**Background**

Machine operators who load lathes and transfer lines with small robots need a pneumatic parallel gripper with a long stroke, so that one set of fingers covers many part sizes. They run the machines and pay for repairs themselves. We expect to sell about 3,000 a year at a middle price.

**Goals**

- 50 mm total stroke, 25 mm per jaw, both jaws moving together and centring the part within 0.2 mm.
- At 6 bar, 180 N per jaw closing and 235 N opening, for outside and inside gripping.
- About 310 mm/s opening and 220 mm/s closing, with fingers of up to 300 g.
- Each jaw withstands a static 320 N together with 6.5 N m.
- Free play at the finger face at most 0.06 mm.
- No routine greasing. Seals should be replaceable in the operator's workshop with hand tools.

**Constraints**

- At most 160 mm long closed, 215 mm open, 85 mm wide and 90 mm high; at most 1.6 kg.
- Filtered air, 1.5 to 8 bar, from the machine's 5/2 valve through two M5 fittings on one side. Holding a part after air loss is not required.
- Robot flange: two M12 70 mm apart, four M6 on 58 x 51 mm, and two 4 mm pins level with the M12s, 11 mm to opposite sides of the centre line.
- Fingers: two M8 40 mm apart, and two 6 mm pins 13 mm apart, midway between them.
- Standard magnetic cylinder switches, T-slot type 8 and round 4 mm.
- IP54, -10 to 60 °C.
- The maker has CNC turning and milling, sawing, grinding, gear cutting, sheet metal work and assembly. Suppliers cover castings, forgings, extrusions, mouldings, powder metal, heat treatment and coating.

## Design

**Fifty millimetres of stroke in a short body**

The stroke and the 160 mm closed length pull against each other, so I settle the cylinders first. Two pistons in one bore, moving apart, need about 2 x (25 + 18 + 1.5) = 89 mm for strokes, pistons and end stops. With two 21 mm end plates, two 6 mm gaps and two 21 mm jaws, that makes 185 mm. It is too long.

One cylinder could drive one jaw, with a rack and pinion moving the other. At 80% efficiency it needs 360 / (0.8 x 0.6) = 750 mm² on the rod side, a bore of about 33 mm with a 12 mm rod. That fits, but the pinion then works in every grip. The backlash of two meshes, 0.1 mm here, would also appear as free play at the driven jaw, against 0.06 mm allowed.

I put two cylinders side by side, facing opposite ways, each pushing its own jaw. A pinion between two racks only keeps the jaws in step. The housing is then 25 + 18 + 2 x 1.5 = 46 mm long, and the gripper 46 + 42 + 12 + 42 = 142 mm.

Closing uses the rod side, so that side sets the bore. It needs 180 / (0.8 x 0.6) = 375 mm². Adding 113 mm² for a 12 mm rod gives a diameter of 24.9 mm, so I take 25 mm. At 6 bar the piston gives 227 N closing and 295 N opening, or 181 N and 236 N at 80%.

**Racks that are also the guides**

Separate guide rods would add two rods and their bushes. Instead each rack is a 12 mm round rod that runs through both end plates. Its bushes are centred 72 mm apart. The teeth reach 31.9 mm from the middle at either end of travel and the bushes begin at 33 mm, so only plain rod runs in them.

The worst static case is an open jaw, whose inner face stands 75 mm from the middle. A load of 320 N acts 39 mm outside the bush centre and gives 12.5 N m; with the rated 6.5 N m that is 19 N m. If one rack carried it all sideways, its weaker direction, the roughly 98 mm³ of section modulus left at the tooth roots would see 194 MPa. Stainless 303 yields at about 240 MPa, and the piston rod helps.

The bushes are PTFE-lined bronze, sized after pressing to 0.015 mm of play. At the open jaw that becomes 0.015 x 75 / 39 = 0.029 mm vertically, and I estimate 0.04 mm with tilt.

The middle of the finger screws lies 33.5 mm below and 17 mm beside the piston rod. A 180 N grip therefore tips the jaw with 6.8 N m, or 94 N at each of two rack bushes. At a friction coefficient of 0.1 that costs 19 N and leaves about 28 N of the 227 N for seal friction. Each 10 mm further down the finger costs about 5 N more.

Both rods stand 8.5 mm deep in D-shaped seats in the jaw, each with an M8 screw. At 11 N m the screw pulls 11 / (0.2 x 0.008) = 6.9 kN, which puts 157 MPa on the 44 mm² rod end. A grip at 8 bar, taken at the finger screws, puts at most 315 N x 37.6 mm = 11.8 N m on the joint, and the end face stays shut to about 15 N m. With 235 N on a 60 mm finger I estimate 16 N m, and with one jaw blocked 23 N m, so the seat's wall has to bear the rest. I estimate 175 MPa there for 15 N m more; fatigue of the joint has still to be worked out. Two tight seats could fight the bushes. So the rack is pressed in, 0.035 mm tight, and the piston rod has 0.055 mm to find its line before retaining compound sets.

**A pinion that is idle until the work is off centre**

In a centred grip each piston holds its own jaw and the pinion carries nothing. If one jaw meets the work first, the other piston pushes through the teeth with up to 393 N at 8 bar. On module 1.25 and an 11 mm face, with a form factor of 0.45, the root stress is 393 / (11 x 1.25 x 0.45) = 64 MPa. Flank pressure is the harder limit: I estimate 490 MPa, at which the bronze beds in. That stays open, as does the bronze's fatigue strength. The pinion needs a stronger material, or the buyer must agree to instructions that keep fixed work near the middle, and has still to be asked.

The pinion has 18 teeth. An even number lets two identical racks mesh half a turn apart. Sintered bronze filled with oil needs no greasing point. The 8 mm hardened axle sees both tooth forces the same way, 786 N, so the cover holds its upper end and a circlip holds the cover.

**Air, switches and stops**

The M5 ports sit one in each end plate, on the same side. One feeds both blind ends and the other both rod ends, through cross drillings in the plates and two 2.5 mm ducts along the housing. Steel balls close the drillings, so there are no outside hoses between cylinders. The gripper itself holds no cable.

A magnet ring sits under each piston's wear ring. I estimate 5 mT in the side slots against the 2.8 mT that a switch needs. The slots run on through the plates, so switches slide in from the end.

About 0.7 kg per side at 310 mm/s carries 0.5 x 0.7 x 0.31² = 0.034 J. Polyurethane rings on both piston faces, each standing 1.5 mm proud, must take it and the air's push. I estimate that they give about 1 mm; their life is to be tested.

**How it is made and put together**

At 3,000 a year an extrusion pays for the housing, because switch slots and rack ways come with the section. The bores are then machined, honed and anodised. End plates and jaws are milled from 6061-T6, where hole positions matter most. Pistons and cover are turned, as are the racks before toothing and grinding. Piston rods start as bought ground bar. The pinion is pressed powder, and cushions and wear rings are moulded. Seals, bushes, magnets, pins, balls and screws are bought.

Each plate has two M6 screws level with the racks and one M5 between the bores, since the bores and switch slots leave room only for dowels in the lower corners. The housing stands 0.3 mm below the plates on top, so only the plates touch the robot flange.

Bushes, seals and balls go into the plates, and pistons onto their rods. Dowels, pistons, O-rings and racks go into the housing, then the plates slide over the rods. The jaws are pressed and screwed on. With both jaws closed, axle and pinion drop in from above, which sets the centring, and cover and circlip finish it.

**Check against the brief**

- Stroke: met, 2 x 25 mm.
- Centring within 0.2 mm: to be tested. Backlash gives 0.025 mm to either side and the axle fits 0.02 mm. Tooth position and seat depth still need tolerances.
- Force, 180 and 235 N: to be tested. The margin is under 1% at 80% efficiency. If long fingers use it up, the bore must grow.
- Speed, and smooth running at 1.5 bar: to be tested.
- Static jaw load: to be tested. I estimate 194 MPa at the tooth roots if one rack carries it alone.
- Play: to be tested, 0.04 mm estimated.
- Size: met, 142 mm closed, 192 mm open, 76 mm wide, 81 mm high, against 160, 215, 85 and 90 mm.
- Mass: 1.50 kg calculated against 1.6 kg, to be confirmed by weighing.
- Housing at 8 bar: met, 0.8 x 14.5 / 0.82 = 14 MPa in the thinnest wall, between the O-ring seats of bore and lower duct, against 170 MPa.
- Flange, finger and air connections: met, M12 at 70 mm, M6 at 58 x 51 mm, 4 mm pins 11 mm off centre, M8 at 40 mm, 6 mm pins at 13 mm, two M5 ports. Switch slots: met in size, 5.4 mm at the T's mouth and 4.3 mm round; switching to be tested.
- IP54, temperature range and life without greasing: to be tested.
- Seal change with hand tools: to be tested. A jaw comes off its rods only with heat for the compound and a puller for the rack, but it can stay on. Open, it leaves 6 + 25 = 31 mm in front of its plate. A 25 mm bit sits 8.8 mm deep in an M6 plate screw, which backs out 10 mm, so it needs 25 - 8.8 + 10 = 26 mm. With the pinion out, jaw, plate and piston then pull out together, and once the piston is unscrewed the plate slides off rack and rod. The test must show that new wipers and the bushes pass the rack's teeth unharmed.
- Price: not costed, which must be done before release.

Two limits remain for the user. Nothing holds the grip without air, and the jaws close to 6 mm from the body, so the machine must guard that gap. The buyer has still to be asked whether it can.

design.py (build123d, millimetres) builds the pieces and their assembly, and ends with product, the parts list, where each made piece names the folder of its shop programs. Its other words: bodies: what moves as one, the first standing still; joins: how the copies of a body hold; joints: a tree, each at 0 in the pose drawn; flexible: thin and springy; stops: copies that meet at the end of a range; couples: gears, screws, belts and cables; order: each copy with the way it comes from, and how far; show: about six seconds of the product at work; stands: false if it is held, hung or bolted down; mounted: what a wall, door or bench holds; yearly: how many are made in a year; spec: the ratings, loads, sizes and flows of such a product; drives: what moves each axis; tools: tool points with their payload; tolerances: datums, sizes and fits that matter, by piece.

FILE: design.py
"""Long-stroke pneumatic parallel gripper: 25 mm bores, 2 x 25 mm stroke, 1.5 to 8 bar.

Two cylinders lie side by side and face opposite ways, and each drives one jaw. Each jaw is guided by a round
rack, and a free pinion between the racks keeps the jaws centred. X is the travel, Y the width. Heights (..._Z)
are measured from the underside of the end plates."""

import math

from build123d import *


BORE, STROKE = 25, 25
EDGE = 0.2  # broken edges
CORNER_R = 0.4  # corners of the outlines
LEAD = 0.3  # lead-in of seats and threads
DRILL_POINT = 140
PITCH = {5: 0.8, 6: 1, 8: 1.25, 10: 1, 12: 1.75}  # ISO 261; the M10 is fine
CORE = {5: 4.2, 6: 5, 8: 6.8, 10: 9, 12: 10.2}  # tap drills

# Body: a housing between two end plates
BODY_W, BODY_H, BODY_FLAT, SHOULDER_R = 76, 52, 67, 30
HOUSING_L, PLATE_T = 46, 21
SET_BACK, HOUSING_Z0 = 0.3, 0.7  # the housing stands back from the plates
HOUSING_W, HOUSING_TOP = BODY_W - 2 * SET_BACK, BODY_H - SET_BACK
RACK_Y, RACK_Z = 16, 39.5
PISTON_Y, PISTON_Z = 17, 16.5
RACK_WAY_D = 12.8
BORE_LEAD = (0.4, 0.7)  # across and along, for the piston seal

# A T-slot for type 8 proximity switches and a C-slot for 4 mm round ones, open through the plates
SLOT_Y = 32.8
T_SLOT_Z, T_MOUTH, T_WIDE, T_LIP, T_WAY = 21, 5.4, 6.5, 1, 7.5
C_SLOT_Z, C_MOUTH, C_D, C_Y, C_WAY = 12, 3.2, 4.3, 35.2, 4.8
WAY_R = 0.5  # roots of the plates' slots

# Fastening of the plates
TIE_Y, TIE_SINK_D, TIE_GRIP = 31, 11, 10  # M6, level with the racks
TIE_L, TIE_CLEAR, TIE_TAP, TIE_DRILL = 20, 6.4, 12, 15
KEEL_Z, KEEL_L, KEEL_CLEAR, KEEL_SINK_D, KEEL_GRIP = 8, 12, 5.3, 9.5, 3.5  # M5, between the bores
KEEL_TAP, KEEL_DRILL = 10.5, 13
DOWEL_D, DOWEL_L, DOWEL_Y, DOWEL_Z, DOWEL_IN = 4, 10, 32, 5, 6  # ISO 2338
DOWEL_TIGHT, DOWEL_FREE, DOWEL_WAY = 3.98, 4.03, 5  # reamed
REAM_STOCK, REAM_ROOM = 0.2, 1  # a reamed hole is drilled so much smaller and deeper

# Mounting face; X from the plate's inner face
MOUNT_X = 12  # M12
MOUNT_TAP, MOUNT_DRILL, MOUNT_THROUGH = 16, 19, 9  # it runs on as an ISO 273 hole for an M8 from below
SMALL_X, SMALL_Y = 6, 25.5  # M6
LOCATE_Y, LOCATE_D, LOCATE_SLOT = 11, 4, 5  # for ISO 2338 pins of 4
SMALL_TAP, SMALL_DRILL, LOCATE_DEEP = 7.5, 9, 4

# Air
PORT_X, PORT_Z = 12, 30  # M5 ports to ISO 16030
PORT_TAP, PORT_DRILL = 6, 8
LINK_D, LINK_Z = 3, 29.5  # from a port to its feed hole
FEED_D, FEED_Z = 3, 27.5  # into the top of a bore
RETURN_Y = 7.5  # from the lower cross drilling into a rod end
CROSS_X, UPPER_Z, LOWER_Z = 3.5, 28.5, 21  # cross drillings, shut by balls
CROSS_D, CROSS_PAST = 3.6, 2  # a drilling runs so far past the axis that it meets
BALL_D, BALL_SEAT_D, BALL_SEAT, BALL_IN = 4, 3.93, 4, 3
DUCT_D, DUCT_Z = 2.5, (UPPER_Z, 22)  # opening and closing ducts along the housing
BORE_RING, BORE_RING_SEAT = (26, 1.5), (29, 1.15)  # metric O-ring and its seat
DUCT_RING, DUCT_RING_SEAT = (3, 1), (5.1, 0.8)
ROD_RING, ROD_RING_SEAT = (6.5, 1), (8.8, 0.8)

# Rods and their guides
ROD_D, ROD_PLAY = 12, 0.015  # g6 rods in bushes that are sized to suit: an open jaw has 0.04 of play at its finger face
GROUND_D = ROD_D - ROD_PLAY
RACK_TIP = (0.6, 1)  # chamfer of a rack's free end, across and along
ROD_LEAD = (0.3, 0.8)  # the other ends
FLAT, FLAT_L, RAMP = 5, 9, 20  # clocks a rod in its jaw, and runs out at that angle so that seal lips ride up it
ROD_NECK_D, ROD_NECK = 8.2, 6  # the M8 starts so deep, which lets the screw stretch
ROD_TAP, ROD_DRILL = {8: 19.5, 6: 13}, {8: 23.5, 6: 17}
BUSH_D, BUSH_OVER, BUSH_SEAT = 14, 0.04, 16  # ISO 3547 wrapped bushes
BUSH_L, ROD_BUSH_L = 6, 10  # a rack's bushes start 33 from the middle and its teeth reach 31.9, so only plain rod runs in them
MOUTH_D = 14
ROD_WAY_D, GLAND_X, GLAND_D, GLAND_W = 12.6, 17, 17, 3  # web and groove of rod seals and wipers
LIP = 0.2  # a free lip stands so far past its seat

# Jaws; X from the jaw's inner face
JAW_GAP, JAW_T, JAW_W, JAW_TOP, JAW_FLAT = 6, 21, 64, 51, 55
TAB_T, TAB_H = 14, 29
JAW_X = HOUSING_L / 2 + PLATE_T + JAW_GAP
JAW_SINK_D, JAW_SINK = 15, 10  # M8
JAW_SCREW_L, JAW_SCREW_CLEAR = 20, 8.4
# The rods stand in deep D-shaped seats without play. A rack is pressed in, which also squares its teeth; a piston rod finds
# its place from its bush and is set in retaining compound. The worse joint takes 11 N m in a plain grip at 8 bar, 16 under
# 235 N on a 60 mm finger and 23 with one jaw blocked at 8 bar. The rod's end face alone (44 mm2, 6.9 kN, 157 MPa) stays
# shut to 15 N m, and the seat's wall bears 15 N m more at 175 MPa.
SEAT_DEEP, RACK_SEAT_D, ROD_SEAT_D = 8.5, 11.95, 12.04
SEAT_FLAT_W, RELIEF_R = 6.8, 1.6  # the cutter's reliefs lie beyond the rod's flat
PASS_D = 14
LIMIT_Z = 26.5  # M10 x 1; a stroke-limiting screw in it would meet the end plate
FINGER_Y, FINGER_Z, FINGER_PIN_D, FINGER_PIN_PITCH = 20, -17, 6, 13  # M8, and ISO 2338 pins of 6
MARK = 0.2  # centre line on top

# Gearing. The pinion is idle in a centred grip. With one jaw blocked it carries the other piston's force, at most 295 N at
# 6 bar and 393 N at 8. Its stout teeth (form factor 0.45; the round rack is 9.8 wide at their tips) then have 48 and 64 MPa
# at the root. Their flanks have 420 and 490 MPa on 6.8 mm, at which the bronze beds in, so work belongs near the middle.
MODULE, TEETH, PRESSURE_ANGLE, SHIFT, PINION_W = 1.25, 18, 25, 0.3, 11
THINNED = 0.04 * MODULE  # the backlash, all taken off the pinion
PITCH_R = MODULE * TEETH / 2
TIP_R, FOOT_R = PITCH_R + (SHIFT + 1) * MODULE, PITCH_R + (SHIFT - 1.25) * MODULE
FOOT_ROUND = 0.3 * MODULE  # height of the root's round
TOOTH_PITCH = math.pi * MODULE
RACK_LINE = RACK_Y - PITCH_R - SHIFT * MODULE  # the teeth's reference line, from a rack's axis
CREST = RACK_LINE + MODULE
RACK_L = 2 * JAW_X + JAW_T + SEAT_DEEP
MESH_AT = JAW_X + SEAT_DEEP  # the pinion's axis, from a rack's fixed end
GAPS = 10  # tooth gaps, centred on the pinion at half stroke
GAP_AT = [MESH_AT + STROKE / 2 + (k - (GAPS - 1) / 2) * TOOTH_PITCH for k in range(GAPS)]
PINION_TURN = 90 + math.degrees((GAP_AT[0] - MESH_AT) / PITCH_R)  # puts a tooth in the first gap
AXLE_D, AXLE_L, AXLE_Z, AXLE_END_PLAY = 8, 18, 31, 0.3  # ISO 8734
AXLE_OVER, AXLE_FIT = 0.01, 8.02  # it is m6, and a push fit in housing and cover
PINION_BORE, PINION_PLAY, POCKET_D = 8.04, 0.3, 26
TIP_LEAD, TIP_DROP, TIP_LAND = 0.7, 0.4, 0.2  # the teeth's ends lead into the racks
POCKET_Z = RACK_Z - PINION_W / 2

# Cover and its circlip, DIN 472 for a 27 mm bore
RECESS_D, COVER_Z, BOSS_D, BOSS_H, ROOT_R = 27, 49.1, 12, 2, 0.5
COVER_T, COVER_PLAY, HUB_D = 2.5, 0.04, 16
CLIP_GROOVE_D, CLIP_GROOVE_W, CLIP_T, CLIP_BORE = 28.4, 1.3, 1.2, 22.6
LUG_R, LUG_ANGLE, CLIP_GAP, EYE_D, EYE_X, EYE_Y = 9.6, 37.5, 5.4, 2, 10.6, 5
HUB_H = COVER_Z - COVER_T - POCKET_Z - PINION_W - PINION_PLAY
COVER_SEAT = AXLE_Z + AXLE_L + AXLE_END_PLAY - COVER_Z + COVER_T + HUB_H  # depth of the axle's seat

# Pistons; Z from the face away from the rod
PISTON_D, PISTON_L = 24.4, 18
SEAL_AT, SEAL_ROOT, SEAL_GROOVE_W, SEAL_W, SEAL_WAIST = 4.8, 18, 2.65, 2.4, 1.6
BAND_AT, BAND_ROOT, BAND_GROOVE_W, BAND_W, BAND_PLAY, SLIT = 11.5, 22, 6, 5.8, 0.2, 1.5  # wear ring
MAGNET_ROOT, MAGNET_GROOVE_W, MAGNET_D, MAGNET_W = 17, 4.15, 21.5, 4  # in a deeper groove, which the wear ring bridges
PISTON_GROOVES = [(BAND_AT, BAND_ROOT, BAND_GROOVE_W), (BAND_AT, MAGNET_ROOT, MAGNET_GROOVE_W), (SEAL_AT, SEAL_ROOT, SEAL_GROOVE_W)]
NEST_D, NEST_DEEP, UNDERCUT_D, UNDERCUT_W = 20, 2.5, 21, 1.1  # holds a cushion
PISTON_SEAT, PISTON_SINK_D, PISTON_SINK, PISTON_SCREW_L = 6.5, 11, 6.5, 16  # M6
CUSHION_BORE, CUSHION_PLAY, VENT_W, VENT_DEEP, VENTS = 14, 0.1, 2, 0.8, 4
CUSHION_PROUD = (HOUSING_L - STROKE - PISTON_L) / 2
CUSHION_H = NEST_DEEP + CUSHION_PROUD
PISTON_X = HOUSING_L / 2 - CUSHION_PROUD
PISTON_ROD_L = JAW_X + SEAT_DEEP + PISTON_X - PISTON_L + PISTON_SEAT

# ISO 14580 heads: diameter, height, radius of the crown's edge, socket across its lobes, socket depth
STAR_HEAD = {5: (8.5, 3.7, 0.5, 4.5, 1.8), 6: (10, 4.4, 0.6, 5.6, 2.2), 8: (13, 6, 2, 7.9, 3)}

SIDES = (1, -1)
BASE = (Align.CENTER, Align.CENTER, Align.MIN)
GUIDES = [(RACK_Y, RACK_Z), (-RACK_Y, RACK_Z), (-PISTON_Y, PISTON_Z)]  # rods through an end plate
HELD = [(RACK_Y, RACK_Z), (-PISTON_Y, PISTON_Z)]  # rods screwed to a jaw
SEATS = list(zip(HELD, (RACK_SEAT_D, ROD_SEAT_D)))
BORES = [(s * PISTON_Y, PISTON_Z) for s in SIDES]
TIES = [(s * TIE_Y, RACK_Z) for s in SIDES]
DOWELS = [(s * DOWEL_Y, DOWEL_Z) for s in SIDES]
DUCTS = [(0, z) for z in DUCT_Z]
FINGER_SCREWS = [(s * FINGER_Y, FINGER_Z) for s in SIDES]
FINGER_PINS = [(0, FINGER_Z + s * FINGER_PIN_PITCH / 2) for s in SIDES]
CROSSINGS = [(BODY_W / 2, UPPER_Z, 0), (SLOT_Y, LOWER_Z, -RETURN_Y)]  # mouth's Y, height, Y of the last hole met


def on_end(x, way, spots):
    """Places at (y, z) on a face across X that looks along way."""
    return Locations(*[Plane((x, y, z), x_dir=(0, 1, 0), z_dir=(way, 0, 0)) for y, z in spots])


def on_side(x, y, z):
    """A place on a side face, looking outward."""
    return Locations(Plane((x, y, z), x_dir=(1, 0, 0), z_dir=(0, math.copysign(1, y), 0)))


def led_in(d, depth, lead=LEAD):
    """A hole with a 45 degree lead-in."""
    Hole(d / 2, depth)
    Cone(d / 2, d / 2 + lead, lead, align=(Align.CENTER, Align.CENTER, Align.MAX), mode=Mode.SUBTRACT)


def drilled(d, depth):
    """A blind hole that ends in the drill's point."""
    Hole(d / 2, depth)
    with Locations(Plane.XY.offset(-depth).reverse()):
        Cone(d / 2, 0, d / 2 / math.tan(math.radians(DRILL_POINT / 2)), align=BASE, mode=Mode.SUBTRACT)


def tapped(d, depth, core_depth, lead=LEAD):
    """A blind thread and its core hole."""
    led_in(d, depth, lead)
    drilled(CORE[d], core_depth)


def reamed(d, depth):
    """A blind reamed hole and the drilled room below it."""
    led_in(d, depth)
    drilled(round(d - REAM_STOCK, 1), depth + REAM_ROOM)


def shouldered(width, flat, z0, z1):
    """The outline that body and jaws share: upright sides that curve in to a flat top."""
    drop = math.sqrt(SHOULDER_R**2 - (SHOULDER_R - (width - flat) / 2) ** 2)
    with BuildSketch() as outline:
        with BuildLine():
            Polyline((0, z0), (width / 2, z0), (width / 2, z1 - drop))
            RadiusArc((width / 2, z1 - drop), (flat / 2, z1), -SHOULDER_R)
            Line((flat / 2, z1), (0, z1))
            mirror(about=Plane.YZ)
        make_face()
        fillet([v for v in outline.vertices() if abs(v.X) > 1 and abs(v.Y - z1 + drop) > 1], CORNER_R)
    return outline.sketch


def plate_outline():
    return shouldered(BODY_W, BODY_FLAT, 0, BODY_H)


def jaw_outline():
    return shouldered(JAW_W, JAW_FLAT, -TAB_H, JAW_TOP)


def housing_section(bore):
    """The extruded section, with cylinder bores of that diameter."""
    outline = shouldered(HOUSING_W, BODY_FLAT - 2 * SET_BACK, HOUSING_Z0, HOUSING_TOP)
    room = HOUSING_W / 2 - T_LIP - SLOT_Y
    with BuildSketch() as section:
        add(outline)
        for s in SIDES:
            with Locations((s * (SLOT_Y + room / 2), T_SLOT_Z)):
                RectangleRounded(room, T_WIDE, CORNER_R, mode=Mode.SUBTRACT)
            with Locations((s * HOUSING_W / 2, T_SLOT_Z)):
                Rectangle(2 * room, T_MOUTH, mode=Mode.SUBTRACT)
            with Locations((s * C_Y, C_SLOT_Z)):
                Circle(C_D / 2, mode=Mode.SUBTRACT)
            with Locations((s * HOUSING_W / 2, C_SLOT_Z)):
                Rectangle(HOUSING_W - 2 * C_Y, C_MOUTH, mode=Mode.SUBTRACT)
            with Locations((s * RACK_Y, RACK_Z)):
                Circle(RACK_WAY_D / 2, mode=Mode.SUBTRACT)
        with Locations(*BORES):
            Circle(bore / 2, mode=Mode.SUBTRACT)
        lips = [v for v in section.vertices() if abs(v.X) > HOUSING_W / 2 - EDGE and DOWEL_Z < v.Y < PORT_Z]
        fillet(lips, CORNER_R)
    return section.sketch


def make_housing():
    with BuildPart() as housing:
        extrude(Plane.YZ * housing_section(BORE), HOUSING_L / 2, both=True)
        for s in SIDES:
            end = s * HOUSING_L / 2
            with on_end(end, s, BORES):
                Hole(BORE_RING_SEAT[0] / 2, BORE_RING_SEAT[1])
            with on_end(end - s * (BORE_RING_SEAT[1] + BORE_LEAD[1]), s, BORES):
                Cone(BORE / 2, BORE / 2 + BORE_LEAD[0], BORE_LEAD[1], align=BASE, mode=Mode.SUBTRACT)
            with on_end(end, s, DUCTS):
                CounterBoreHole(DUCT_D / 2, DUCT_RING_SEAT[0] / 2, DUCT_RING_SEAT[1], HOUSING_L / 2)
            with on_end(end, s, TIES):
                tapped(6, TIE_TAP, TIE_DRILL)
            with on_end(end, s, [(0, KEEL_Z)]):
                tapped(5, KEEL_TAP, KEEL_DRILL)
            with on_end(end, s, DOWELS):
                reamed(DOWEL_TIGHT, DOWEL_IN)
        # Cover recess, pinion pocket, circlip groove and axle seat
        with Locations((0, 0, HOUSING_TOP)):
            led_in(RECESS_D, HOUSING_TOP - COVER_Z + COVER_T, EDGE)
            Hole(POCKET_D / 2, HOUSING_TOP - POCKET_Z)
        with Locations((0, 0, COVER_Z)):
            Cylinder(CLIP_GROOVE_D / 2, CLIP_GROOVE_W, align=BASE, mode=Mode.SUBTRACT)
        with Locations((0, 0, POCKET_Z)):
            led_in(AXLE_FIT, POCKET_Z - AXLE_Z)
    return housing.part


def plate_feeds(port_side):
    """Holes from an end plate's inner face into its air drillings: y, z, diameter, depth."""
    holes = {(PISTON_Y, FEED_Z): CROSS_X, (-RETURN_Y, LOWER_Z): CROSS_X, (port_side * PISTON_Y, FEED_Z): PORT_X}
    return [(y, z, FEED_D, x + CROSS_PAST) for (y, z), x in holes.items()] + [(y, z, DUCT_D, CROSS_X + CROSS_PAST) for y, z in DUCTS]


def end_plate(port_side, locate_length):
    """X runs outward from the inner face. The plate shuts the blind end of the bore at +Y and the rod end at -Y."""
    with BuildPart() as plate:
        extrude(Plane.YZ * plate_outline(), PLATE_T, dir=(1, 0, 0))
        chamfer([e for f in plate.faces().filter_by(Axis.X) for e in f.edges()], EDGE)
        # Switch slots, with round roots and broken edges
        with BuildSketch(Plane.YZ):
            for z, width in (T_SLOT_Z, T_WAY), (C_SLOT_Z, C_WAY):
                with Locations(*[(s * BODY_W / 2, z) for s in SIDES]):
                    RectangleRounded(BODY_W - 2 * SLOT_Y, width, WAY_R)
                    RegularPolygon(width / 2 + EDGE, 4)
        extrude(amount=PLATE_T, mode=Mode.SUBTRACT)
        # Rod guides: bush seat, web, seal groove, mouth
        with on_end(0, -1, GUIDES):
            led_in(BUSH_D, BUSH_SEAT)
            Hole(ROD_WAY_D / 2, PLATE_T)
        with on_end(GLAND_X, 1, GUIDES):
            Cylinder(GLAND_D / 2, GLAND_W, align=BASE, mode=Mode.SUBTRACT)
        with on_end(PLATE_T, 1, GUIDES):
            led_in(MOUTH_D, PLATE_T - GLAND_X, EDGE)
        # Screws and dowels
        with on_end(PLATE_T, 1, TIES):
            led_in(TIE_SINK_D, PLATE_T - TIE_GRIP, EDGE)
            Hole(TIE_CLEAR / 2, PLATE_T)
        with on_end(PLATE_T, 1, [(0, KEEL_Z)]):
            led_in(KEEL_SINK_D, PLATE_T - KEEL_GRIP, EDGE)
            Hole(KEEL_CLEAR / 2, PLATE_T)
        with on_end(0, -1, DOWELS):
            reamed(DOWEL_FREE, DOWEL_WAY)
        # Mounting face
        with Locations((MOUNT_X, 0, BODY_H)):
            tapped(12, MOUNT_TAP, MOUNT_DRILL)
            Hole(MOUNT_THROUGH / 2, BODY_H)
        with Locations(*[(SMALL_X, s * SMALL_Y, BODY_H) for s in SIDES]):
            tapped(6, SMALL_TAP, SMALL_DRILL)
        with BuildSketch(Plane.XY.offset(BODY_H)):
            with Locations((MOUNT_X, -LOCATE_Y)):
                if locate_length > LOCATE_D:
                    SlotOverall(locate_length, LOCATE_D)
                else:
                    Circle(LOCATE_D / 2)
        extrude(amount=-LOCATE_DEEP, mode=Mode.SUBTRACT)
        chamfer(plate.edges(Select.LAST).group_by(Axis.Z)[-1], EDGE)
        # Air: port, cross drillings with their ball seats, feed holes
        with on_side(PORT_X, port_side * BODY_W / 2, PORT_Z):
            led_in(5, PORT_TAP)
            Hole(CORE[5] / 2, PORT_DRILL)
        with on_side(PORT_X, port_side * BODY_W / 2, LINK_Z):
            drilled(LINK_D, BODY_W / 2 - PISTON_Y + CROSS_PAST)
        for mouth, z, last in CROSSINGS:
            with on_side(CROSS_X, mouth, z):
                led_in(BALL_SEAT_D, BALL_SEAT, EDGE)
                drilled(CROSS_D, mouth - last + CROSS_PAST)
        for y, z, d, depth in plate_feeds(port_side):
            with on_end(0, -1, [(y, z)]):
                drilled(d, depth)
    return plate.part


def make_opening_plate():
    """Its port feeds the blind ends of both bores."""
    return end_plate(1, LOCATE_SLOT)


def make_closing_plate():
    """Its port feeds the rod ends of both bores."""
    return end_plate(-1, LOCATE_D)


def rod_seat(d):
    """A D-shaped seat with the same fit all round, its flat toward +X."""
    flat = FLAT + (d - GROUND_D) / 2
    with BuildSketch() as seat:
        Circle(d / 2)
        with Locations((flat - RELIEF_R, 0)):
            Rectangle(d, d, align=(Align.MIN, Align.CENTER), mode=Mode.SUBTRACT)
            SlotCenterToCenter(SEAT_FLAT_W, 2 * RELIEF_R, rotation=90)
    return seat.sketch


def seat_plane(y, z):
    """On the jaw's inner face, with the flat toward the middle."""
    return Plane((0, y, z), x_dir=(0, -y, 0), z_dir=(1, 0, 0))


def make_jaw():
    """X runs outward from the inner face."""
    with BuildPart() as jaw:
        extrude(Plane.YZ * jaw_outline(), JAW_T, dir=(1, 0, 0))
        chamfer([e for f in jaw.faces().filter_by(Axis.X) for e in f.edges()], EDGE)
        with Locations((JAW_T, 0, -TAB_H)):
            Box(2 * (JAW_T - TAB_T), JAW_W, 2 * TAB_H, mode=Mode.SUBTRACT)
        # Its own rack and piston rod
        for spot, d in SEATS:
            extrude(seat_plane(*spot) * rod_seat(d), SEAT_DEEP, dir=(1, 0, 0), mode=Mode.SUBTRACT)
            chamfer(jaw.edges(Select.LAST).group_by(Axis.X)[0], LEAD)
        with on_end(JAW_T, 1, HELD):
            CounterBoreHole(JAW_SCREW_CLEAR / 2, JAW_SINK_D / 2, JAW_SINK, JAW_T)
        # Way for the other jaw's rack, a like hole level with the piston rod, and the thread for a stroke limiter
        with on_end(JAW_T, 1, [(-y, z) for y, z in HELD]):
            Hole(PASS_D / 2, JAW_T)
        for x, way in (0, -1), (JAW_T, 1):
            with on_end(x, way, [(0, LIMIT_Z)]):
                led_in(10, JAW_T)
        # Finger face
        for x, way in (0, -1), (TAB_T, 1):
            with on_end(x, way, FINGER_SCREWS):
                led_in(8, TAB_T)
        with on_end(TAB_T, 1, FINGER_PINS):
            Hole(FINGER_PIN_D / 2, TAB_T)
        with BuildSketch(Plane.YZ):
            with Locations((0, JAW_TOP)):
                RegularPolygon(MARK, 4)
        extrude(amount=JAW_T, mode=Mode.SUBTRACT)
    return jaw.part


def rod_blank(length, far_lead):
    """A ground rod along Z, with the thread and flat for its jaw at Z = 0."""
    r, (across, along), (far_across, far_along) = GROUND_D / 2, ROD_LEAD, far_lead
    run_out = FLAT_L + (ROD_D / 2 - FLAT) / math.tan(math.radians(RAMP))
    with BuildPart() as rod:
        with BuildSketch(Plane.XZ):
            Polygon((0, 0), (r - across, 0), (r, along), (r, length - far_along), (r - far_across, length), (0, length), align=None)
        revolve(axis=Axis.Z)
        with Locations(Plane.XY.reverse()):
            Hole(ROD_NECK_D / 2, ROD_NECK)
            tapped(8, ROD_TAP[8], ROD_DRILL[8], EDGE)
        with BuildSketch(Plane.XZ):
            Polygon((FLAT, 0), (ROD_D / 2, 0), (ROD_D / 2, run_out), (FLAT, FLAT_L), align=None)
        extrude(amount=ROD_D, both=True, mode=Mode.SUBTRACT)
    return rod.part


def make_rack():
    """The teeth look toward +X; their crests are flatted to clear the pinion's roots."""
    half, slope = TOOTH_PITCH / 4, math.tan(math.radians(PRESSURE_ANGLE))
    root, top = -1.25 * MODULE, ROD_D / 2 - RACK_LINE
    blank = rod_blank(RACK_L, RACK_TIP)
    with BuildPart() as rack:
        add(blank)
        with BuildSketch(Plane.XZ):
            with Locations(*[(RACK_LINE, z) for z in GAP_AT]):
                Polygon((root, -half - root * slope), (top, -half - top * slope), (top, half + top * slope), (root, half + root * slope), align=None)
            with Locations((CREST, GAP_AT[0])):
                Rectangle(MODULE, GAP_AT[-1] - GAP_AT[0], align=(Align.MIN, Align.MIN))
        extrude(amount=ROD_D, both=True, mode=Mode.SUBTRACT)
    return rack.part


def make_piston_rod():
    blank = rod_blank(PISTON_ROD_L, ROD_LEAD)
    with BuildPart() as rod:
        add(blank)
        with Locations((0, 0, PISTON_ROD_L)):
            tapped(6, ROD_TAP[6], ROD_DRILL[6])
    return rod.part


def make_piston():
    with BuildPart() as piston:
        Cylinder(PISTON_D / 2, PISTON_L, align=BASE)
        chamfer(piston.edges().filter_by(GeomType.CIRCLE), LEAD)
        with BuildSketch(Plane.XZ):
            for z, root, width in PISTON_GROOVES:
                with Locations((root / 2, z)):
                    Rectangle(PISTON_D, width, align=(Align.MIN, Align.CENTER))
        revolve(axis=Axis.Z, mode=Mode.SUBTRACT)
        for face in Plane.XY.reverse(), Plane.XY.offset(PISTON_L):
            with Locations(face):
                led_in(NEST_D, NEST_DEEP)
            with Locations(face.offset(-NEST_DEEP)):
                Cylinder(UNDERCUT_D / 2, UNDERCUT_W, align=BASE, mode=Mode.SUBTRACT)
        with Locations(Plane.XY.reverse()):
            CounterBoreHole(TIE_CLEAR / 2, PISTON_SINK_D / 2, PISTON_SINK, PISTON_L)
        with Locations((0, 0, PISTON_L - NEST_DEEP)):
            led_in(ROD_SEAT_D, PISTON_SEAT - NEST_DEEP)
        with Locations((0, 0, PISTON_L - PISTON_SEAT)):
            Hole(ROD_RING_SEAT[0] / 2, ROD_RING_SEAT[1])
    return piston.part


def make_cushion():
    """Its bead snaps into the piston; the vents let air under it at the end of a stroke."""
    with BuildPart() as cushion:
        Cylinder((NEST_D - CUSHION_PLAY) / 2, CUSHION_H, align=BASE)
        Cylinder((UNDERCUT_D - 2 * CUSHION_PLAY) / 2, UNDERCUT_W - CUSHION_PLAY, align=BASE)
        chamfer(cushion.edges().group_by(Axis.Z)[0], 2 * LEAD, LEAD)
        Cylinder(CUSHION_BORE / 2, CUSHION_H, align=BASE, mode=Mode.SUBTRACT)
        with BuildSketch(Plane.XY.offset(CUSHION_H)):
            with PolarLocations(NEST_D / 2, VENTS):
                Rectangle(NEST_D / 2, VENT_W)
        extrude(amount=-VENT_DEEP, mode=Mode.SUBTRACT)
    return cushion.part


def slit_ring(bore, outside, width):
    """It springs open over the piston's land."""
    with BuildPart() as ring:
        with BuildSketch():
            Circle(outside / 2)
            Circle(bore / 2, mode=Mode.SUBTRACT)
            with Locations((outside / 2, 0)):
                Rectangle(outside / 2, SLIT, mode=Mode.SUBTRACT)
        extrude(amount=width)
    return ring.part


def make_wear_ring():
    return slit_ring(BAND_ROOT, BORE - BAND_PLAY, BAND_W)


def pinion_outline():
    """Involute teeth with full round roots, one tooth on +X."""
    alpha = math.radians(PRESSURE_ANGLE)
    base, start = PITCH_R * math.cos(alpha), FOOT_R + FOOT_ROUND
    thick = TOOTH_PITCH / 2 + 2 * SHIFT * MODULE * math.tan(alpha) - THINNED

    def at(r, tooth, angle=0):
        return r * math.cos(tooth * math.tau / TEETH + angle), r * math.sin(tooth * math.tau / TEETH + angle)

    def flank(r, tooth, side):
        roll = math.acos(base / r)
        return at(r, tooth, side * (thick / (2 * PITCH_R) + math.tan(alpha) - alpha - math.tan(roll) + roll))

    radii = [start + (TIP_R - start) * k / 6 for k in range(7)]
    with BuildSketch() as outline:
        with BuildLine():
            for k in range(TEETH):
                for s in SIDES:
                    Spline(*[flank(r, k, s) for r in radii])
                ThreePointArc(flank(TIP_R, k, -1), at(TIP_R, k), flank(TIP_R, k, 1))
                ThreePointArc(flank(start, k, 1), at(FOOT_R, k + 0.5), flank(start, k + 1, -1))
        make_face()
    return outline.sketch


def make_pinion():
    land, bore_land = TIP_R - TIP_LAND, PINION_BORE / 2 + TIP_LAND
    with BuildPart() as pinion:
        extrude(pinion_outline(), PINION_W, dir=(0, 0, 1))
        with BuildSketch(Plane.XZ):
            for z, way in (0, 1), (PINION_W, -1):
                Polygon((land - TIP_LEAD, z), (POCKET_D, z), (POCKET_D, z + way * TIP_DROP), (land, z + way * TIP_DROP), align=None)
                Polygon((0, z), (bore_land + LEAD, z), (bore_land, z + way * LEAD), (0, z + way * LEAD), align=None)
        revolve(axis=Axis.Z, mode=Mode.SUBTRACT)
        Hole(PINION_BORE / 2)
    return pinion.part


def make_cover():
    """Z = 0 lies on the housing's shoulder; the hub below holds the pinion down, the boss takes the axle's end."""
    with BuildPart() as cover:
        Cylinder((RECESS_D - COVER_PLAY) / 2, COVER_T, align=BASE)
        chamfer(cover.edges().filter_by(GeomType.CIRCLE), EDGE)
        with Locations((0, 0, -HUB_H)):
            Cylinder(HUB_D / 2, HUB_H, align=BASE)
        with Locations((0, 0, COVER_T)):
            Cylinder(BOSS_D / 2, BOSS_H, align=BASE)
        rings = cover.edges().filter_by(GeomType.CIRCLE).group_by(Axis.Z)
        chamfer(rings[0] + rings[-1], EDGE)
        roots = [e for e in cover.edges().filter_by(GeomType.CIRCLE) if e.radius < POCKET_D / 2 and -EDGE < e.arc_center.Z < COVER_T + EDGE]
        fillet(roots, ROOT_R)
        with Locations(Plane.XY.offset(-HUB_H).reverse()):
            led_in(AXLE_FIT, COVER_SEAT)
    return cover.part


# Bought parts


def make_circlip():
    reach = CLIP_GROOVE_D * math.tan(math.radians(LUG_ANGLE))
    with BuildPart() as clip:
        with BuildSketch():
            Polygon((0, 0), (CLIP_GROOVE_D, -reach), (CLIP_GROOVE_D, reach), align=None)
            Circle(CLIP_GROOVE_D / 2, mode=Mode.INTERSECT)
            Circle(LUG_R, mode=Mode.SUBTRACT)
        extrude(amount=CLIP_T)
        with BuildSketch():
            Circle(CLIP_GROOVE_D / 2)
            Circle(CLIP_BORE / 2, mode=Mode.SUBTRACT)
        extrude(amount=CLIP_T)
        with Locations((CLIP_GROOVE_D / 2, 0, 0)):
            Box(CLIP_GROOVE_D, CLIP_GAP, CLIP_T, align=BASE, mode=Mode.SUBTRACT)
        with Locations(*[(EYE_X, s * EYE_Y, CLIP_T) for s in SIDES]):
            Hole(EYE_D / 2, CLIP_T)
    return clip.part


def make_star_screw(d, length):
    head_d, head_h, crown, across, socket = STAR_HEAD[d]
    with BuildPart() as screw:
        Cylinder(head_d / 2, head_h, align=BASE)
        fillet(screw.edges().sort_by(Axis.Z)[-1], crown)
        with Locations((0, 0, -length)):
            Cylinder(d / 2, length, align=BASE)
        chamfer(screw.edges().sort_by(Axis.Z)[0], d / 10)
        with BuildSketch(Plane.XY.offset(head_h)) as star:
            Circle(across / 2)
            with PolarLocations(0.54 * across, 6, 30):
                Circle(0.18 * across, mode=Mode.SUBTRACT)
            fillet(star.vertices(), 0.07 * across)
        extrude(amount=-socket, mode=Mode.SUBTRACT)
    return screw.part


def make_piston_screw():
    """ISO 4762 M6."""
    with BuildPart() as screw:
        Cylinder(5, 6, align=BASE)
        with Locations((0, 0, -PISTON_SCREW_L)):
            Cylinder(3, PISTON_SCREW_L, align=BASE)
        rims = screw.edges().sort_by(Axis.Z)
        chamfer([rims[0], rims[-1]], 0.5)
        with BuildSketch(Plane.XY.offset(6)):
            RegularPolygon(2.5, 6, major_radius=False)
        extrude(amount=-3.3, mode=Mode.SUBTRACT)
    return screw.part


def make_pin(d, length):
    with BuildPart() as pin:
        Cylinder(d / 2, length, align=BASE)
        chamfer(pin.edges().filter_by(GeomType.CIRCLE), d / 10)
    return pin.part


def make_ball():
    with BuildPart() as ball:
        Sphere(BALL_D / 2)
    return ball.part


def make_o_ring(bore, cord):
    with BuildPart() as ring:
        Torus((bore + cord) / 2, cord / 2)
    return ring.part


def make_bush(length):
    with BuildPart() as bush:
        Cylinder((BUSH_D + BUSH_OVER) / 2, length, align=BASE)
        Hole(ROD_D / 2, length)
        chamfer(bush.edges().filter_by(GeomType.CIRCLE), EDGE)
    return bush.part


def make_magnet():
    return slit_ring(MAGNET_ROOT, MAGNET_D, MAGNET_W)


def make_piston_seal():
    """Drawn free: its crown presses on the bore, and its waist leaves it room in the groove."""
    inner, outer = SEAL_ROOT / 2 - LIP / 2, BORE / 2 + 2 * LIP
    with BuildPart() as seal:
        with BuildSketch(Plane.XZ):
            with Locations(((inner + outer) / 2, 0)):
                SlotOverall(outer - inner, SEAL_W)
                with Locations(*[(0, s * (SEAL_WAIST + SEAL_W) / 2) for s in SIDES]):
                    Circle(SEAL_W / 2, mode=Mode.SUBTRACT)
        revolve(axis=Axis.Z)
    return seal.part


def make_rod_seal():
    """Drawn free: two pressure lips face the bore (-Z), a wiper lip faces out."""
    rod, groove, mouth, heel, tip = ROD_D / 2, GLAND_D / 2, MOUTH_D / 2 - LIP / 2, GLAND_W - LIP / 2, PLATE_T - GLAND_X
    with BuildPart() as seal:
        with BuildSketch(Plane.XZ):
            Polygon((rod - LIP, 0.5), (rod + 0.4, 0), (rod + 0.8, 0), (rod + 1.25, 1.3), (groove - 0.8, 0), (groove - 0.4, 0), (groove + LIP, 0.5),
                    (groove - LIP / 2, heel), (mouth, heel), (rod + 0.5, tip), (rod - LIP, tip), (rod + LIP, heel), (rod + LIP, 1.8), align=None)
        revolve(axis=Axis.Z)
    return seal.part


def make_wiper():
    """Drawn free: its lip faces out (+Z)."""
    rod, groove, mouth, heel, tip = ROD_D / 2, GLAND_D / 2, MOUTH_D / 2 - LIP / 2, GLAND_W - LIP / 2, PLATE_T - GLAND_X
    with BuildPart() as wiper:
        with BuildSketch(Plane.XZ):
            Polygon((rod + 0.6, 0), (groove - 0.4, 0), (groove + LIP, heel - 0.6), (groove - LIP, heel), (mouth, heel), (rod + 0.5, tip),
                    (rod - LIP, tip), (rod - LIP, heel), (rod + 0.6, 1.8), align=None)
        revolve(axis=Axis.Z)
    return wiper.part


def along_x(x, y, z, way=1, toward=1):
    """Lays a piece's Z along way on X, and its X along toward on Y."""
    return Plane((x, y, z), x_dir=(0, toward, 0), z_dir=(way, 0, 0)).location


# The gripper's two halves, A at -X and B at +X, are half a turn apart; all below is placed for half B.
BODY = Pos(0, 0, TAB_H)
HALVES = [BODY * Rot(0, 0, 180), BODY]
END = HOUSING_L / 2
PISTON = along_x(-PISTON_X, -PISTON_Y, PISTON_Z)

if __name__ == "__main__":
    jaw, rack, piston_rod, piston = make_jaw(), make_rack(), make_piston_rod(), make_piston()
    cushion, wear_ring, piston_seal = make_cushion(), make_wear_ring(), make_piston_seal()
    magnet, bush, rod_bush = make_magnet(), make_bush(BUSH_L), make_bush(ROD_BUSH_L)
    rod_seal, wiper, ball, dowel = make_rod_seal(), make_wiper(), make_ball(), make_pin(DOWEL_D, DOWEL_L)
    bore_ring, duct_ring, rod_ring = make_o_ring(*BORE_RING), make_o_ring(*DUCT_RING), make_o_ring(*ROD_RING)
    jaw_screw, tie_screw, keel_screw = make_star_screw(8, JAW_SCREW_L), make_star_screw(6, TIE_L), make_star_screw(5, KEEL_L)
    piston_screw = make_piston_screw()
    nests = [Pos(0, 0, NEST_DEEP) * Rot(180, 0, 0), Pos(0, 0, PISTON_L - NEST_DEEP)]

    assembly = Compound(children=[
        BODY * make_housing(),  # Housing-1
        HALVES[0] * Pos(END, 0, 0) * make_opening_plate(),  # Opening plate-1
        HALVES[1] * Pos(END, 0, 0) * make_closing_plate(),  # Closing plate-1
        *[h * Pos(JAW_X, 0, 0) * jaw for h in HALVES],  # Jaw
        *[h * along_x(MESH_AT, RACK_Y, RACK_Z, -1, -1) * rack for h in HALVES],  # Rack
        *[h * along_x(JAW_X + SEAT_DEEP, -PISTON_Y, PISTON_Z, -1) * piston_rod for h in HALVES],  # Piston rod
        *[h * along_x(JAW_X + JAW_T - JAW_SINK, y, z) * jaw_screw for h in HALVES for y, z in HELD],  # Jaw screw
        *[h * PISTON * piston for h in HALVES],  # Piston
        *[h * PISTON * Pos(0, 0, SEAL_AT) * piston_seal for h in HALVES],  # Piston seal
        *[h * PISTON * Pos(0, 0, BAND_AT - MAGNET_W / 2) * magnet for h in HALVES],  # Magnet
        *[h * PISTON * Pos(0, 0, BAND_AT - BAND_W / 2) * wear_ring for h in HALVES],  # Wear ring
        *[h * PISTON * nest * cushion for h in HALVES for nest in nests],  # Cushion
        *[h * PISTON * Pos(0, 0, PISTON_L - PISTON_SEAT - ROD_RING_SEAT[1] / 2) * rod_ring for h in HALVES],  # Rod O-ring
        *[h * PISTON * Pos(0, 0, PISTON_SINK) * Rot(180, 0, 0) * piston_screw for h in HALVES],  # Piston screw
        *[h * along_x(END + BUSH_SEAT - BUSH_L, y, z) * bush for h in HALVES for y, z in GUIDES[:2]],  # Bush
        *[h * along_x(END + BUSH_SEAT - ROD_BUSH_L, *GUIDES[2]) * rod_bush for h in HALVES],  # Piston rod bush
        *[h * along_x(END + GLAND_X, y, z) * wiper for h in HALVES for y, z in GUIDES[:2]],  # Rack wiper
        *[h * along_x(END + GLAND_X, *GUIDES[2]) * rod_seal for h in HALVES],  # Rod seal
        *[h * Pos(END + CROSS_X, mouth - BALL_IN, z) * ball for h in HALVES for mouth, z, _ in CROSSINGS],  # Ball plug
        *[h * along_x(END - BORE_RING_SEAT[1] / 2, y, z) * bore_ring for h in HALVES for y, z in BORES],  # Bore O-ring
        *[h * along_x(END - DUCT_RING_SEAT[1] / 2, y, z) * duct_ring for h in HALVES for y, z in DUCTS],  # Duct O-ring
        *[h * along_x(END - DOWEL_IN, y, z) * dowel for h in HALVES for y, z in DOWELS],  # Dowel
        *[h * along_x(END + TIE_GRIP, y, z) * tie_screw for h in HALVES for y, z in TIES],  # Upper plate screw
        *[h * along_x(END + KEEL_GRIP, 0, KEEL_Z) * keel_screw for h in HALVES],  # Lower plate screw
        BODY * Pos(0, 0, AXLE_Z) * make_pin(AXLE_D + AXLE_OVER, AXLE_L),  # Pinion axle-1
        BODY * Pos(0, 0, POCKET_Z) * Rot(0, 0, PINION_TURN) * make_pinion(),  # Pinion-1
        BODY * Pos(0, 0, COVER_Z - COVER_T) * make_cover(),  # Cover-1
        BODY * Pos(0, 0, COVER_Z) * make_circlip(),  # Circlip-1
    ])


def thread(d, start, end, male=False):
    return {"male": male, "d": d, "pitch": PITCH[d], "from": start, "to": end}


def star_screw(d, length, grams):
    return {"bought": f"ISO 14580 hexalobular socket cheese head screw M{d}x{length} 8.8, with DIN 267-27 locking coat",
            "material": "steel", "finish": "zinc steel", "grams": grams,
            "threads": [thread(d, [0, 0, 0], [0, 0, -length], True)]}


def wrapped_bush(length, grams):
    return {"bought": f"ISO 3547 wrapped plain bush {ROD_D} x {BUSH_D} x {length}, PTFE-lined bronze", "material": "bronze", "finish": "bronze", "grams": grams}


def copies(name, half, each=1):
    """The copies of a piece in half A (0) or B (1)."""
    return [f"{name}-{half * each + k + 1}" for k in range(each)]


def mover(half):
    """A jaw and all that slides with it."""
    single = ["Jaw", "Rack", "Piston rod", "Piston", "Piston seal", "Magnet", "Wear ring", "Rod O-ring", "Piston screw"]
    return [c for name in single for c in copies(name, half)] + copies("Jaw screw", half, 2) + copies("Cushion", half, 2)


def put(names, way, travel):
    return {"put": names, "from": way, "travel": travel}


def groups(half):
    """The piston with its rod, and the end plate with its bushes, seals and plugs."""
    s, tag = (-1, 1)[half], "AB"[half]
    out, back = [s, 0, 0], [-s, 0, 0]
    blind, rod_side = copies("Cushion", half, 2)
    return [
        {"group": f"piston {tag}", "steps": [
            {"put": copies("Piston", half)},
            put(copies("Piston seal", half), back, 10),
            put(copies("Magnet", half), out, 12),
            put(copies("Wear ring", half), out, 12),
            put([blind], back, 8),
            put([rod_side], out, 8),
            put(copies("Rod O-ring", half), out, 12),
            put(copies("Piston rod", half), out, 12),
            put(copies("Piston screw", half), back, 28)]},
        {"group": f"plate {tag}", "steps": [
            {"put": [PLATES[half]]},
            put(copies("Ball plug", half, 2), [0, s, 0], 14),
            put(copies("Bush", half, 2) + copies("Piston rod bush", half), back, 20),
            put(copies("Rack wiper", half, 2) + copies("Rod seal", half), out, 8)]},
    ]


PLATES = ["Opening plate-1", "Closing plate-1"]
OUT = [[-1, 0, 0], [1, 0, 0]]
UP = [0, 0, 1]
ANODISED = "#d6d8d9 anodised aluminium"
MM_PER_DEGREE = math.radians(PITCH_R)
PORTS = [[s * (END + PORT_X), 1 - BODY_W / 2, TAB_H + PORT_Z] for s in (-1, 1)]

# There is no cable and no board. The 5/2 valve, fittings, proximity switches and fingers are the user's, and so is the
# guard: the jaws close to 6 mm from the body. Without air nothing holds the grip.
#   Open:  port of the opening plate, feed hole to blind end B; upper cross drilling, upper duct, blind end A.
#   Close: port of the closing plate, feed hole to rod end B; lower cross drilling, lower duct, rod end A.
# At 6 bar a piston gives 295 N on its blind side and 227 N on its rod side: 235 N and 180 N a jaw after friction.
product = {
    "name": "Long-stroke pneumatic parallel gripper, size 25, 50 mm stroke",
    "yearly": 3000,
    "pieces": {
        "Housing": {"folder": "housing", "material": "aluminium 6063-T6", "finish": ANODISED},
        "Opening plate": {"folder": "opening_plate", "material": "aluminium 6061-T6", "finish": ANODISED},
        "Closing plate": {"folder": "closing_plate", "material": "aluminium 6061-T6", "finish": ANODISED},
        "Jaw": {"folder": "jaw", "material": "aluminium 6061-T6", "finish": ANODISED},
        "Rack": {"folder": "rack", "material": "stainless steel 303", "finish": "stainless steel"},
        "Piston rod": {"folder": "piston_rod", "material": "stainless steel 303", "finish": "stainless steel"},
        "Piston": {"folder": "piston", "material": "aluminium 6061-T6", "finish": "aluminium"},
        "Pinion": {"folder": "pinion", "material": "sintered bronze", "finish": "bronze"},
        "Cover": {"folder": "cover", "material": "aluminium 6061-T6", "finish": ANODISED},
        "Cushion": {"folder": "cushion", "material": "TPU", "finish": "#d9c27a plastic"},
        "Wear ring": {"folder": "wear_ring", "material": "acetal (POM)", "finish": "white plastic", "flexible": True},
        "Piston seal": {"bought": "double-acting pneumatic piston seal 25 x 18 x 2.4, TPU", "material": "TPU", "finish": "#2f6db5 rubber", "grams": 0.7},
        "Rod seal": {"bought": "pneumatic rod seal with wiper 12 x 17 x 4, TPU", "material": "TPU", "finish": "black rubber", "grams": 0.4},
        "Rack wiper": {"bought": "rod wiper seal 12 x 17 x 4, NBR", "material": "rubber NBR", "finish": "black rubber", "grams": 0.4},
        # The magnet gives 5.6 mT in the switch slots, and 5.0 with its slit toward them; a switch needs 2.8
        "Magnet": {"bought": f"slit rubber-bonded NdFeB piston magnet ring {MAGNET_D} x {MAGNET_ROOT} x {MAGNET_W}, axial, Br 0.45 T",
                   "material": "rubber-bonded NdFeB", "finish": "#3a3230 rubber", "grams": 2.6},
        "Bush": wrapped_bush(BUSH_L, 1.9),
        "Piston rod bush": wrapped_bush(ROD_BUSH_L, 3.2),
        "Bore O-ring": {"bought": "ORING {}x{}".format(*BORE_RING), "material": "rubber NBR"},
        "Duct O-ring": {"bought": "ORING {}x{}".format(*DUCT_RING), "material": "rubber NBR"},
        "Rod O-ring": {"bought": "ORING {}x{}".format(*ROD_RING), "material": "rubber NBR"},
        "Ball plug": {"bought": f"BALL {BALL_D}"},
        "Dowel": {"bought": f"ISO2338 {DOWEL_D}x{DOWEL_L}"},
        "Pinion axle": {"bought": f"ISO 8734 hardened and ground dowel pin {AXLE_D} m6 x {AXLE_L}", "material": "bearing steel 100Cr6", "finish": "steel", "grams": 7},
        "Circlip": {"bought": "DIN 472 internal circlip 27 x 1.2", "material": "spring steel", "finish": "zinc steel", "grams": 2, "flexible": True},
        "Jaw screw": star_screw(8, JAW_SCREW_L, 12),
        "Upper plate screw": star_screw(6, TIE_L, 6),
        "Lower plate screw": star_screw(5, KEEL_L, 3),
        "Piston screw": {"bought": f"ISO4762 M6x{PISTON_SCREW_L}", "finish": "zinc steel"},  # it has the same locking coat
    },
    "bodies": {"body": ["Housing-1", *PLATES], "jaw A": mover(0), "jaw B": mover(1), "pinion": ["Pinion-1"]},
    "joins": [
        *[[c, PLATES[h], "press"] for h in (0, 1) for c in copies("Bush", h, 2) + copies("Piston rod bush", h) + copies("Ball plug", h, 2)],
        *[[f"{rod}-{h + 1}", f"Jaw-{h + 1}", how] for h in (0, 1) for rod, how in (("Rack", "press"), ("Piston rod", "glue"))],
        *[[c, "Housing-1", "press"] for h in (0, 1) for c in copies("Dowel", h, 2)],
        *[[c, f"Piston-{h + 1}", "snap"] for h in (0, 1) for c in copies("Cushion", h, 2) + copies("Magnet", h) + copies("Wear ring", h)],
        ["Circlip-1", "Housing-1", "snap"],
    ],
    "joints": [
        {"name": "grip", "type": "slide", "on": "body", "moves": "jaw A", "at": [0, -RACK_Y, TAB_H + RACK_Z], "axis": OUT[0], "range": [0, STROKE]},
        {"name": "pinion", "type": "hinge", "on": "body", "moves": "pinion", "at": [0, 0, TAB_H + RACK_Z], "axis": [0, 0, -1]},
        {"name": "counter jaw", "type": "slide", "on": "body", "moves": "jaw B", "at": [0, RACK_Y, TAB_H + RACK_Z], "axis": OUT[1], "range": [0, STROKE]},
    ],
    "couples": [
        {"follows": "pinion", "drive": "grip", "ratio": 1 / MM_PER_DEGREE, "between": ["Pinion-1", "Rack-1"]},
        {"follows": "counter jaw", "drive": "pinion", "ratio": MM_PER_DEGREE, "between": ["Rack-2", "Pinion-1"]},
    ],
    "stops": [  # a cushion gives 0.3 under 6 bar and about 1 at a full-speed stop, which the ranges leave out
        {"joint": "grip", "at": 0, "between": ["Cushion-1", PLATES[1]]},
        {"joint": "grip", "at": STROKE, "between": ["Cushion-2", PLATES[0]]},
        {"joint": "counter jaw", "at": 0, "between": ["Cushion-3", PLATES[0]]},
        {"joint": "counter jaw", "at": STROKE, "between": ["Cushion-4", PLATES[1]]},
    ],
    # One valve works one axis, but Piston-2 pushes the counter jaw itself, and the pinion carries only the difference.
    # The ratings are those of one jaw at 6 bar: "rated" closing, "peak" opening, both lasting; it closes at 220 mm/s
    "drives": [{"joint": "grip", "by": ["Housing-1", "Piston-1"], "rated": 180, "peak": 235, "speed": 310}],
    # The payload is an estimate (360 N of grip, friction 0.2, safety 4), and both jaws' fingers share it
    "tools": [{"on": "Jaw-1", "at": [-JAW_X, 0, TAB_H + FINGER_Z], "payload_kg": 1.8}],
    # Torques: jaw screws 11 N m and piston screws 5 N m, which is what the aluminium under the rods' ends bears;
    # plate screws 6 N m (M6) and 3.5 N m (M5). The locking coat holds them. All that slides or rolls is greased.
    # The bushes are sized with a mandrel once they are pressed in, and the plates are screwed down with the racks aligning them.
    # A jaw is pressed onto its rack, which is backed at its free end. The piston rod's screw is tightened with the jaw closed,
    # before the retaining compound sets.
    # Rod seals and wipers are folded to pass their mouths, and the circlip is drawn in with pliers
    "order": [
        *groups(0),
        *groups(1),
        {"put": ["Housing-1"]},
        *[put(copies("Dowel", h, 2), OUT[h], 10) for h in (0, 1)],
        *[put([f"@piston {'AB'[h]}"], OUT[h], 50) for h in (0, 1)],
        *[put(copies("Bore O-ring", h, 2) + copies("Duct O-ring", h, 2), OUT[h], 40) for h in (0, 1)],
        *[put(copies("Rack", h), OUT[h], 100) for h in (0, 1)],
        *[step for h in (0, 1) for step in (
            put([f"@plate {'AB'[h]}"], OUT[h], 55),
            put(copies("Upper plate screw", h, 2) + copies("Lower plate screw", h), OUT[h], 65))],
        *[step for h in (0, 1) for step in (
            put(copies("Jaw", h), OUT[h], 25),
            put(copies("Jaw screw", h, 2), OUT[h], 35))],
        put(["Pinion axle-1"], UP, 25),
        put(["Pinion-1"], UP, 20),
        put(["Cover-1"], UP, 12),
        put(["Circlip-1"], UP, 6),
    ],
    "show": [
        {"move": {"grip": STROKE}, "seconds": 1.5},
        {"move": {"grip": 0}, "seconds": 1.5},
        {"move": {"grip": STROKE}, "seconds": 1},
        {"move": {"grip": STROKE / 3}, "seconds": 1},
        {"move": {"grip": 0}, "seconds": 1},
    ],
    "stands": False,
    "mounted": PLATES,
    # The rack's seat is a press fit over its whole band
    "tolerances": {"Jaw": {"features": [{"at": [SEAT_DEEP / 2, RACK_Y + RACK_SEAT_D / 2, RACK_Z], "size": "JS7"}]}},
    "spec": {
        "size": [2 * (JAW_X + JAW_T), BODY_W, TAB_H + BODY_H],
        "grams": 1500,
        "ip": 54,  # by the wipers, the screwed faces and the cover's close, greased fit
        "mates": [*[[plate, size] for plate in PLATES for size in ("M5", "M6", "M12")], ["Jaw-1", "M8"], ["Jaw-2", "M8"]],
        "work": [{"drive": "grip", "by": "fluid", "out": "counter jaw", "travel": STROKE, "newtons": 180, "rated": 227}],
        "loads": [
            *[{"in": name, "bar": 8} for name in ("Housing-1", *PLATES)],
            # A jaw's rated 320 N, 20 mm off centre for the rated 6.5 N m, and the grip of a piston at 8 bar
            *[{"on": f"Jaw-{h + 1}", "newtons": 320, "way": [0, 0, -1], "at": [OUT[h][0] * JAW_X, FINGER_Y, TAB_H + FINGER_Z]} for h in (0, 1)],
            *[{"on": f"Jaw-{h + 1}", "newtons": 315, "way": OUT[1 - h], "at": [OUT[h][0] * (JAW_X + TAB_T), 0, TAB_H + FINGER_Z]} for h in (0, 1)],
            # Both pistons at 8 bar against one jaw that meets the work first
            *[{"on": f"Jaw-{h + 1}", "newtons": 630, "way": OUT[1 - h], "at": [OUT[h][0] * (JAW_X + TAB_T), 0, TAB_H + FINGER_Z]} for h in (0, 1)],
        ],
        "flows": [
            *[{"of": "air", "bar": 8, "in": PORTS[0], "out": [s * (END + 1), s * PISTON_Y, TAB_H + FEED_Z], "bore": 2} for s in SIDES],
            *[{"of": "air", "bar": 8, "in": PORTS[1], "out": [s * END / 2, -s * PISTON_Y, TAB_H + FEED_Z - 2], "bore": 2} for s in SIDES],
        ],
    },
}
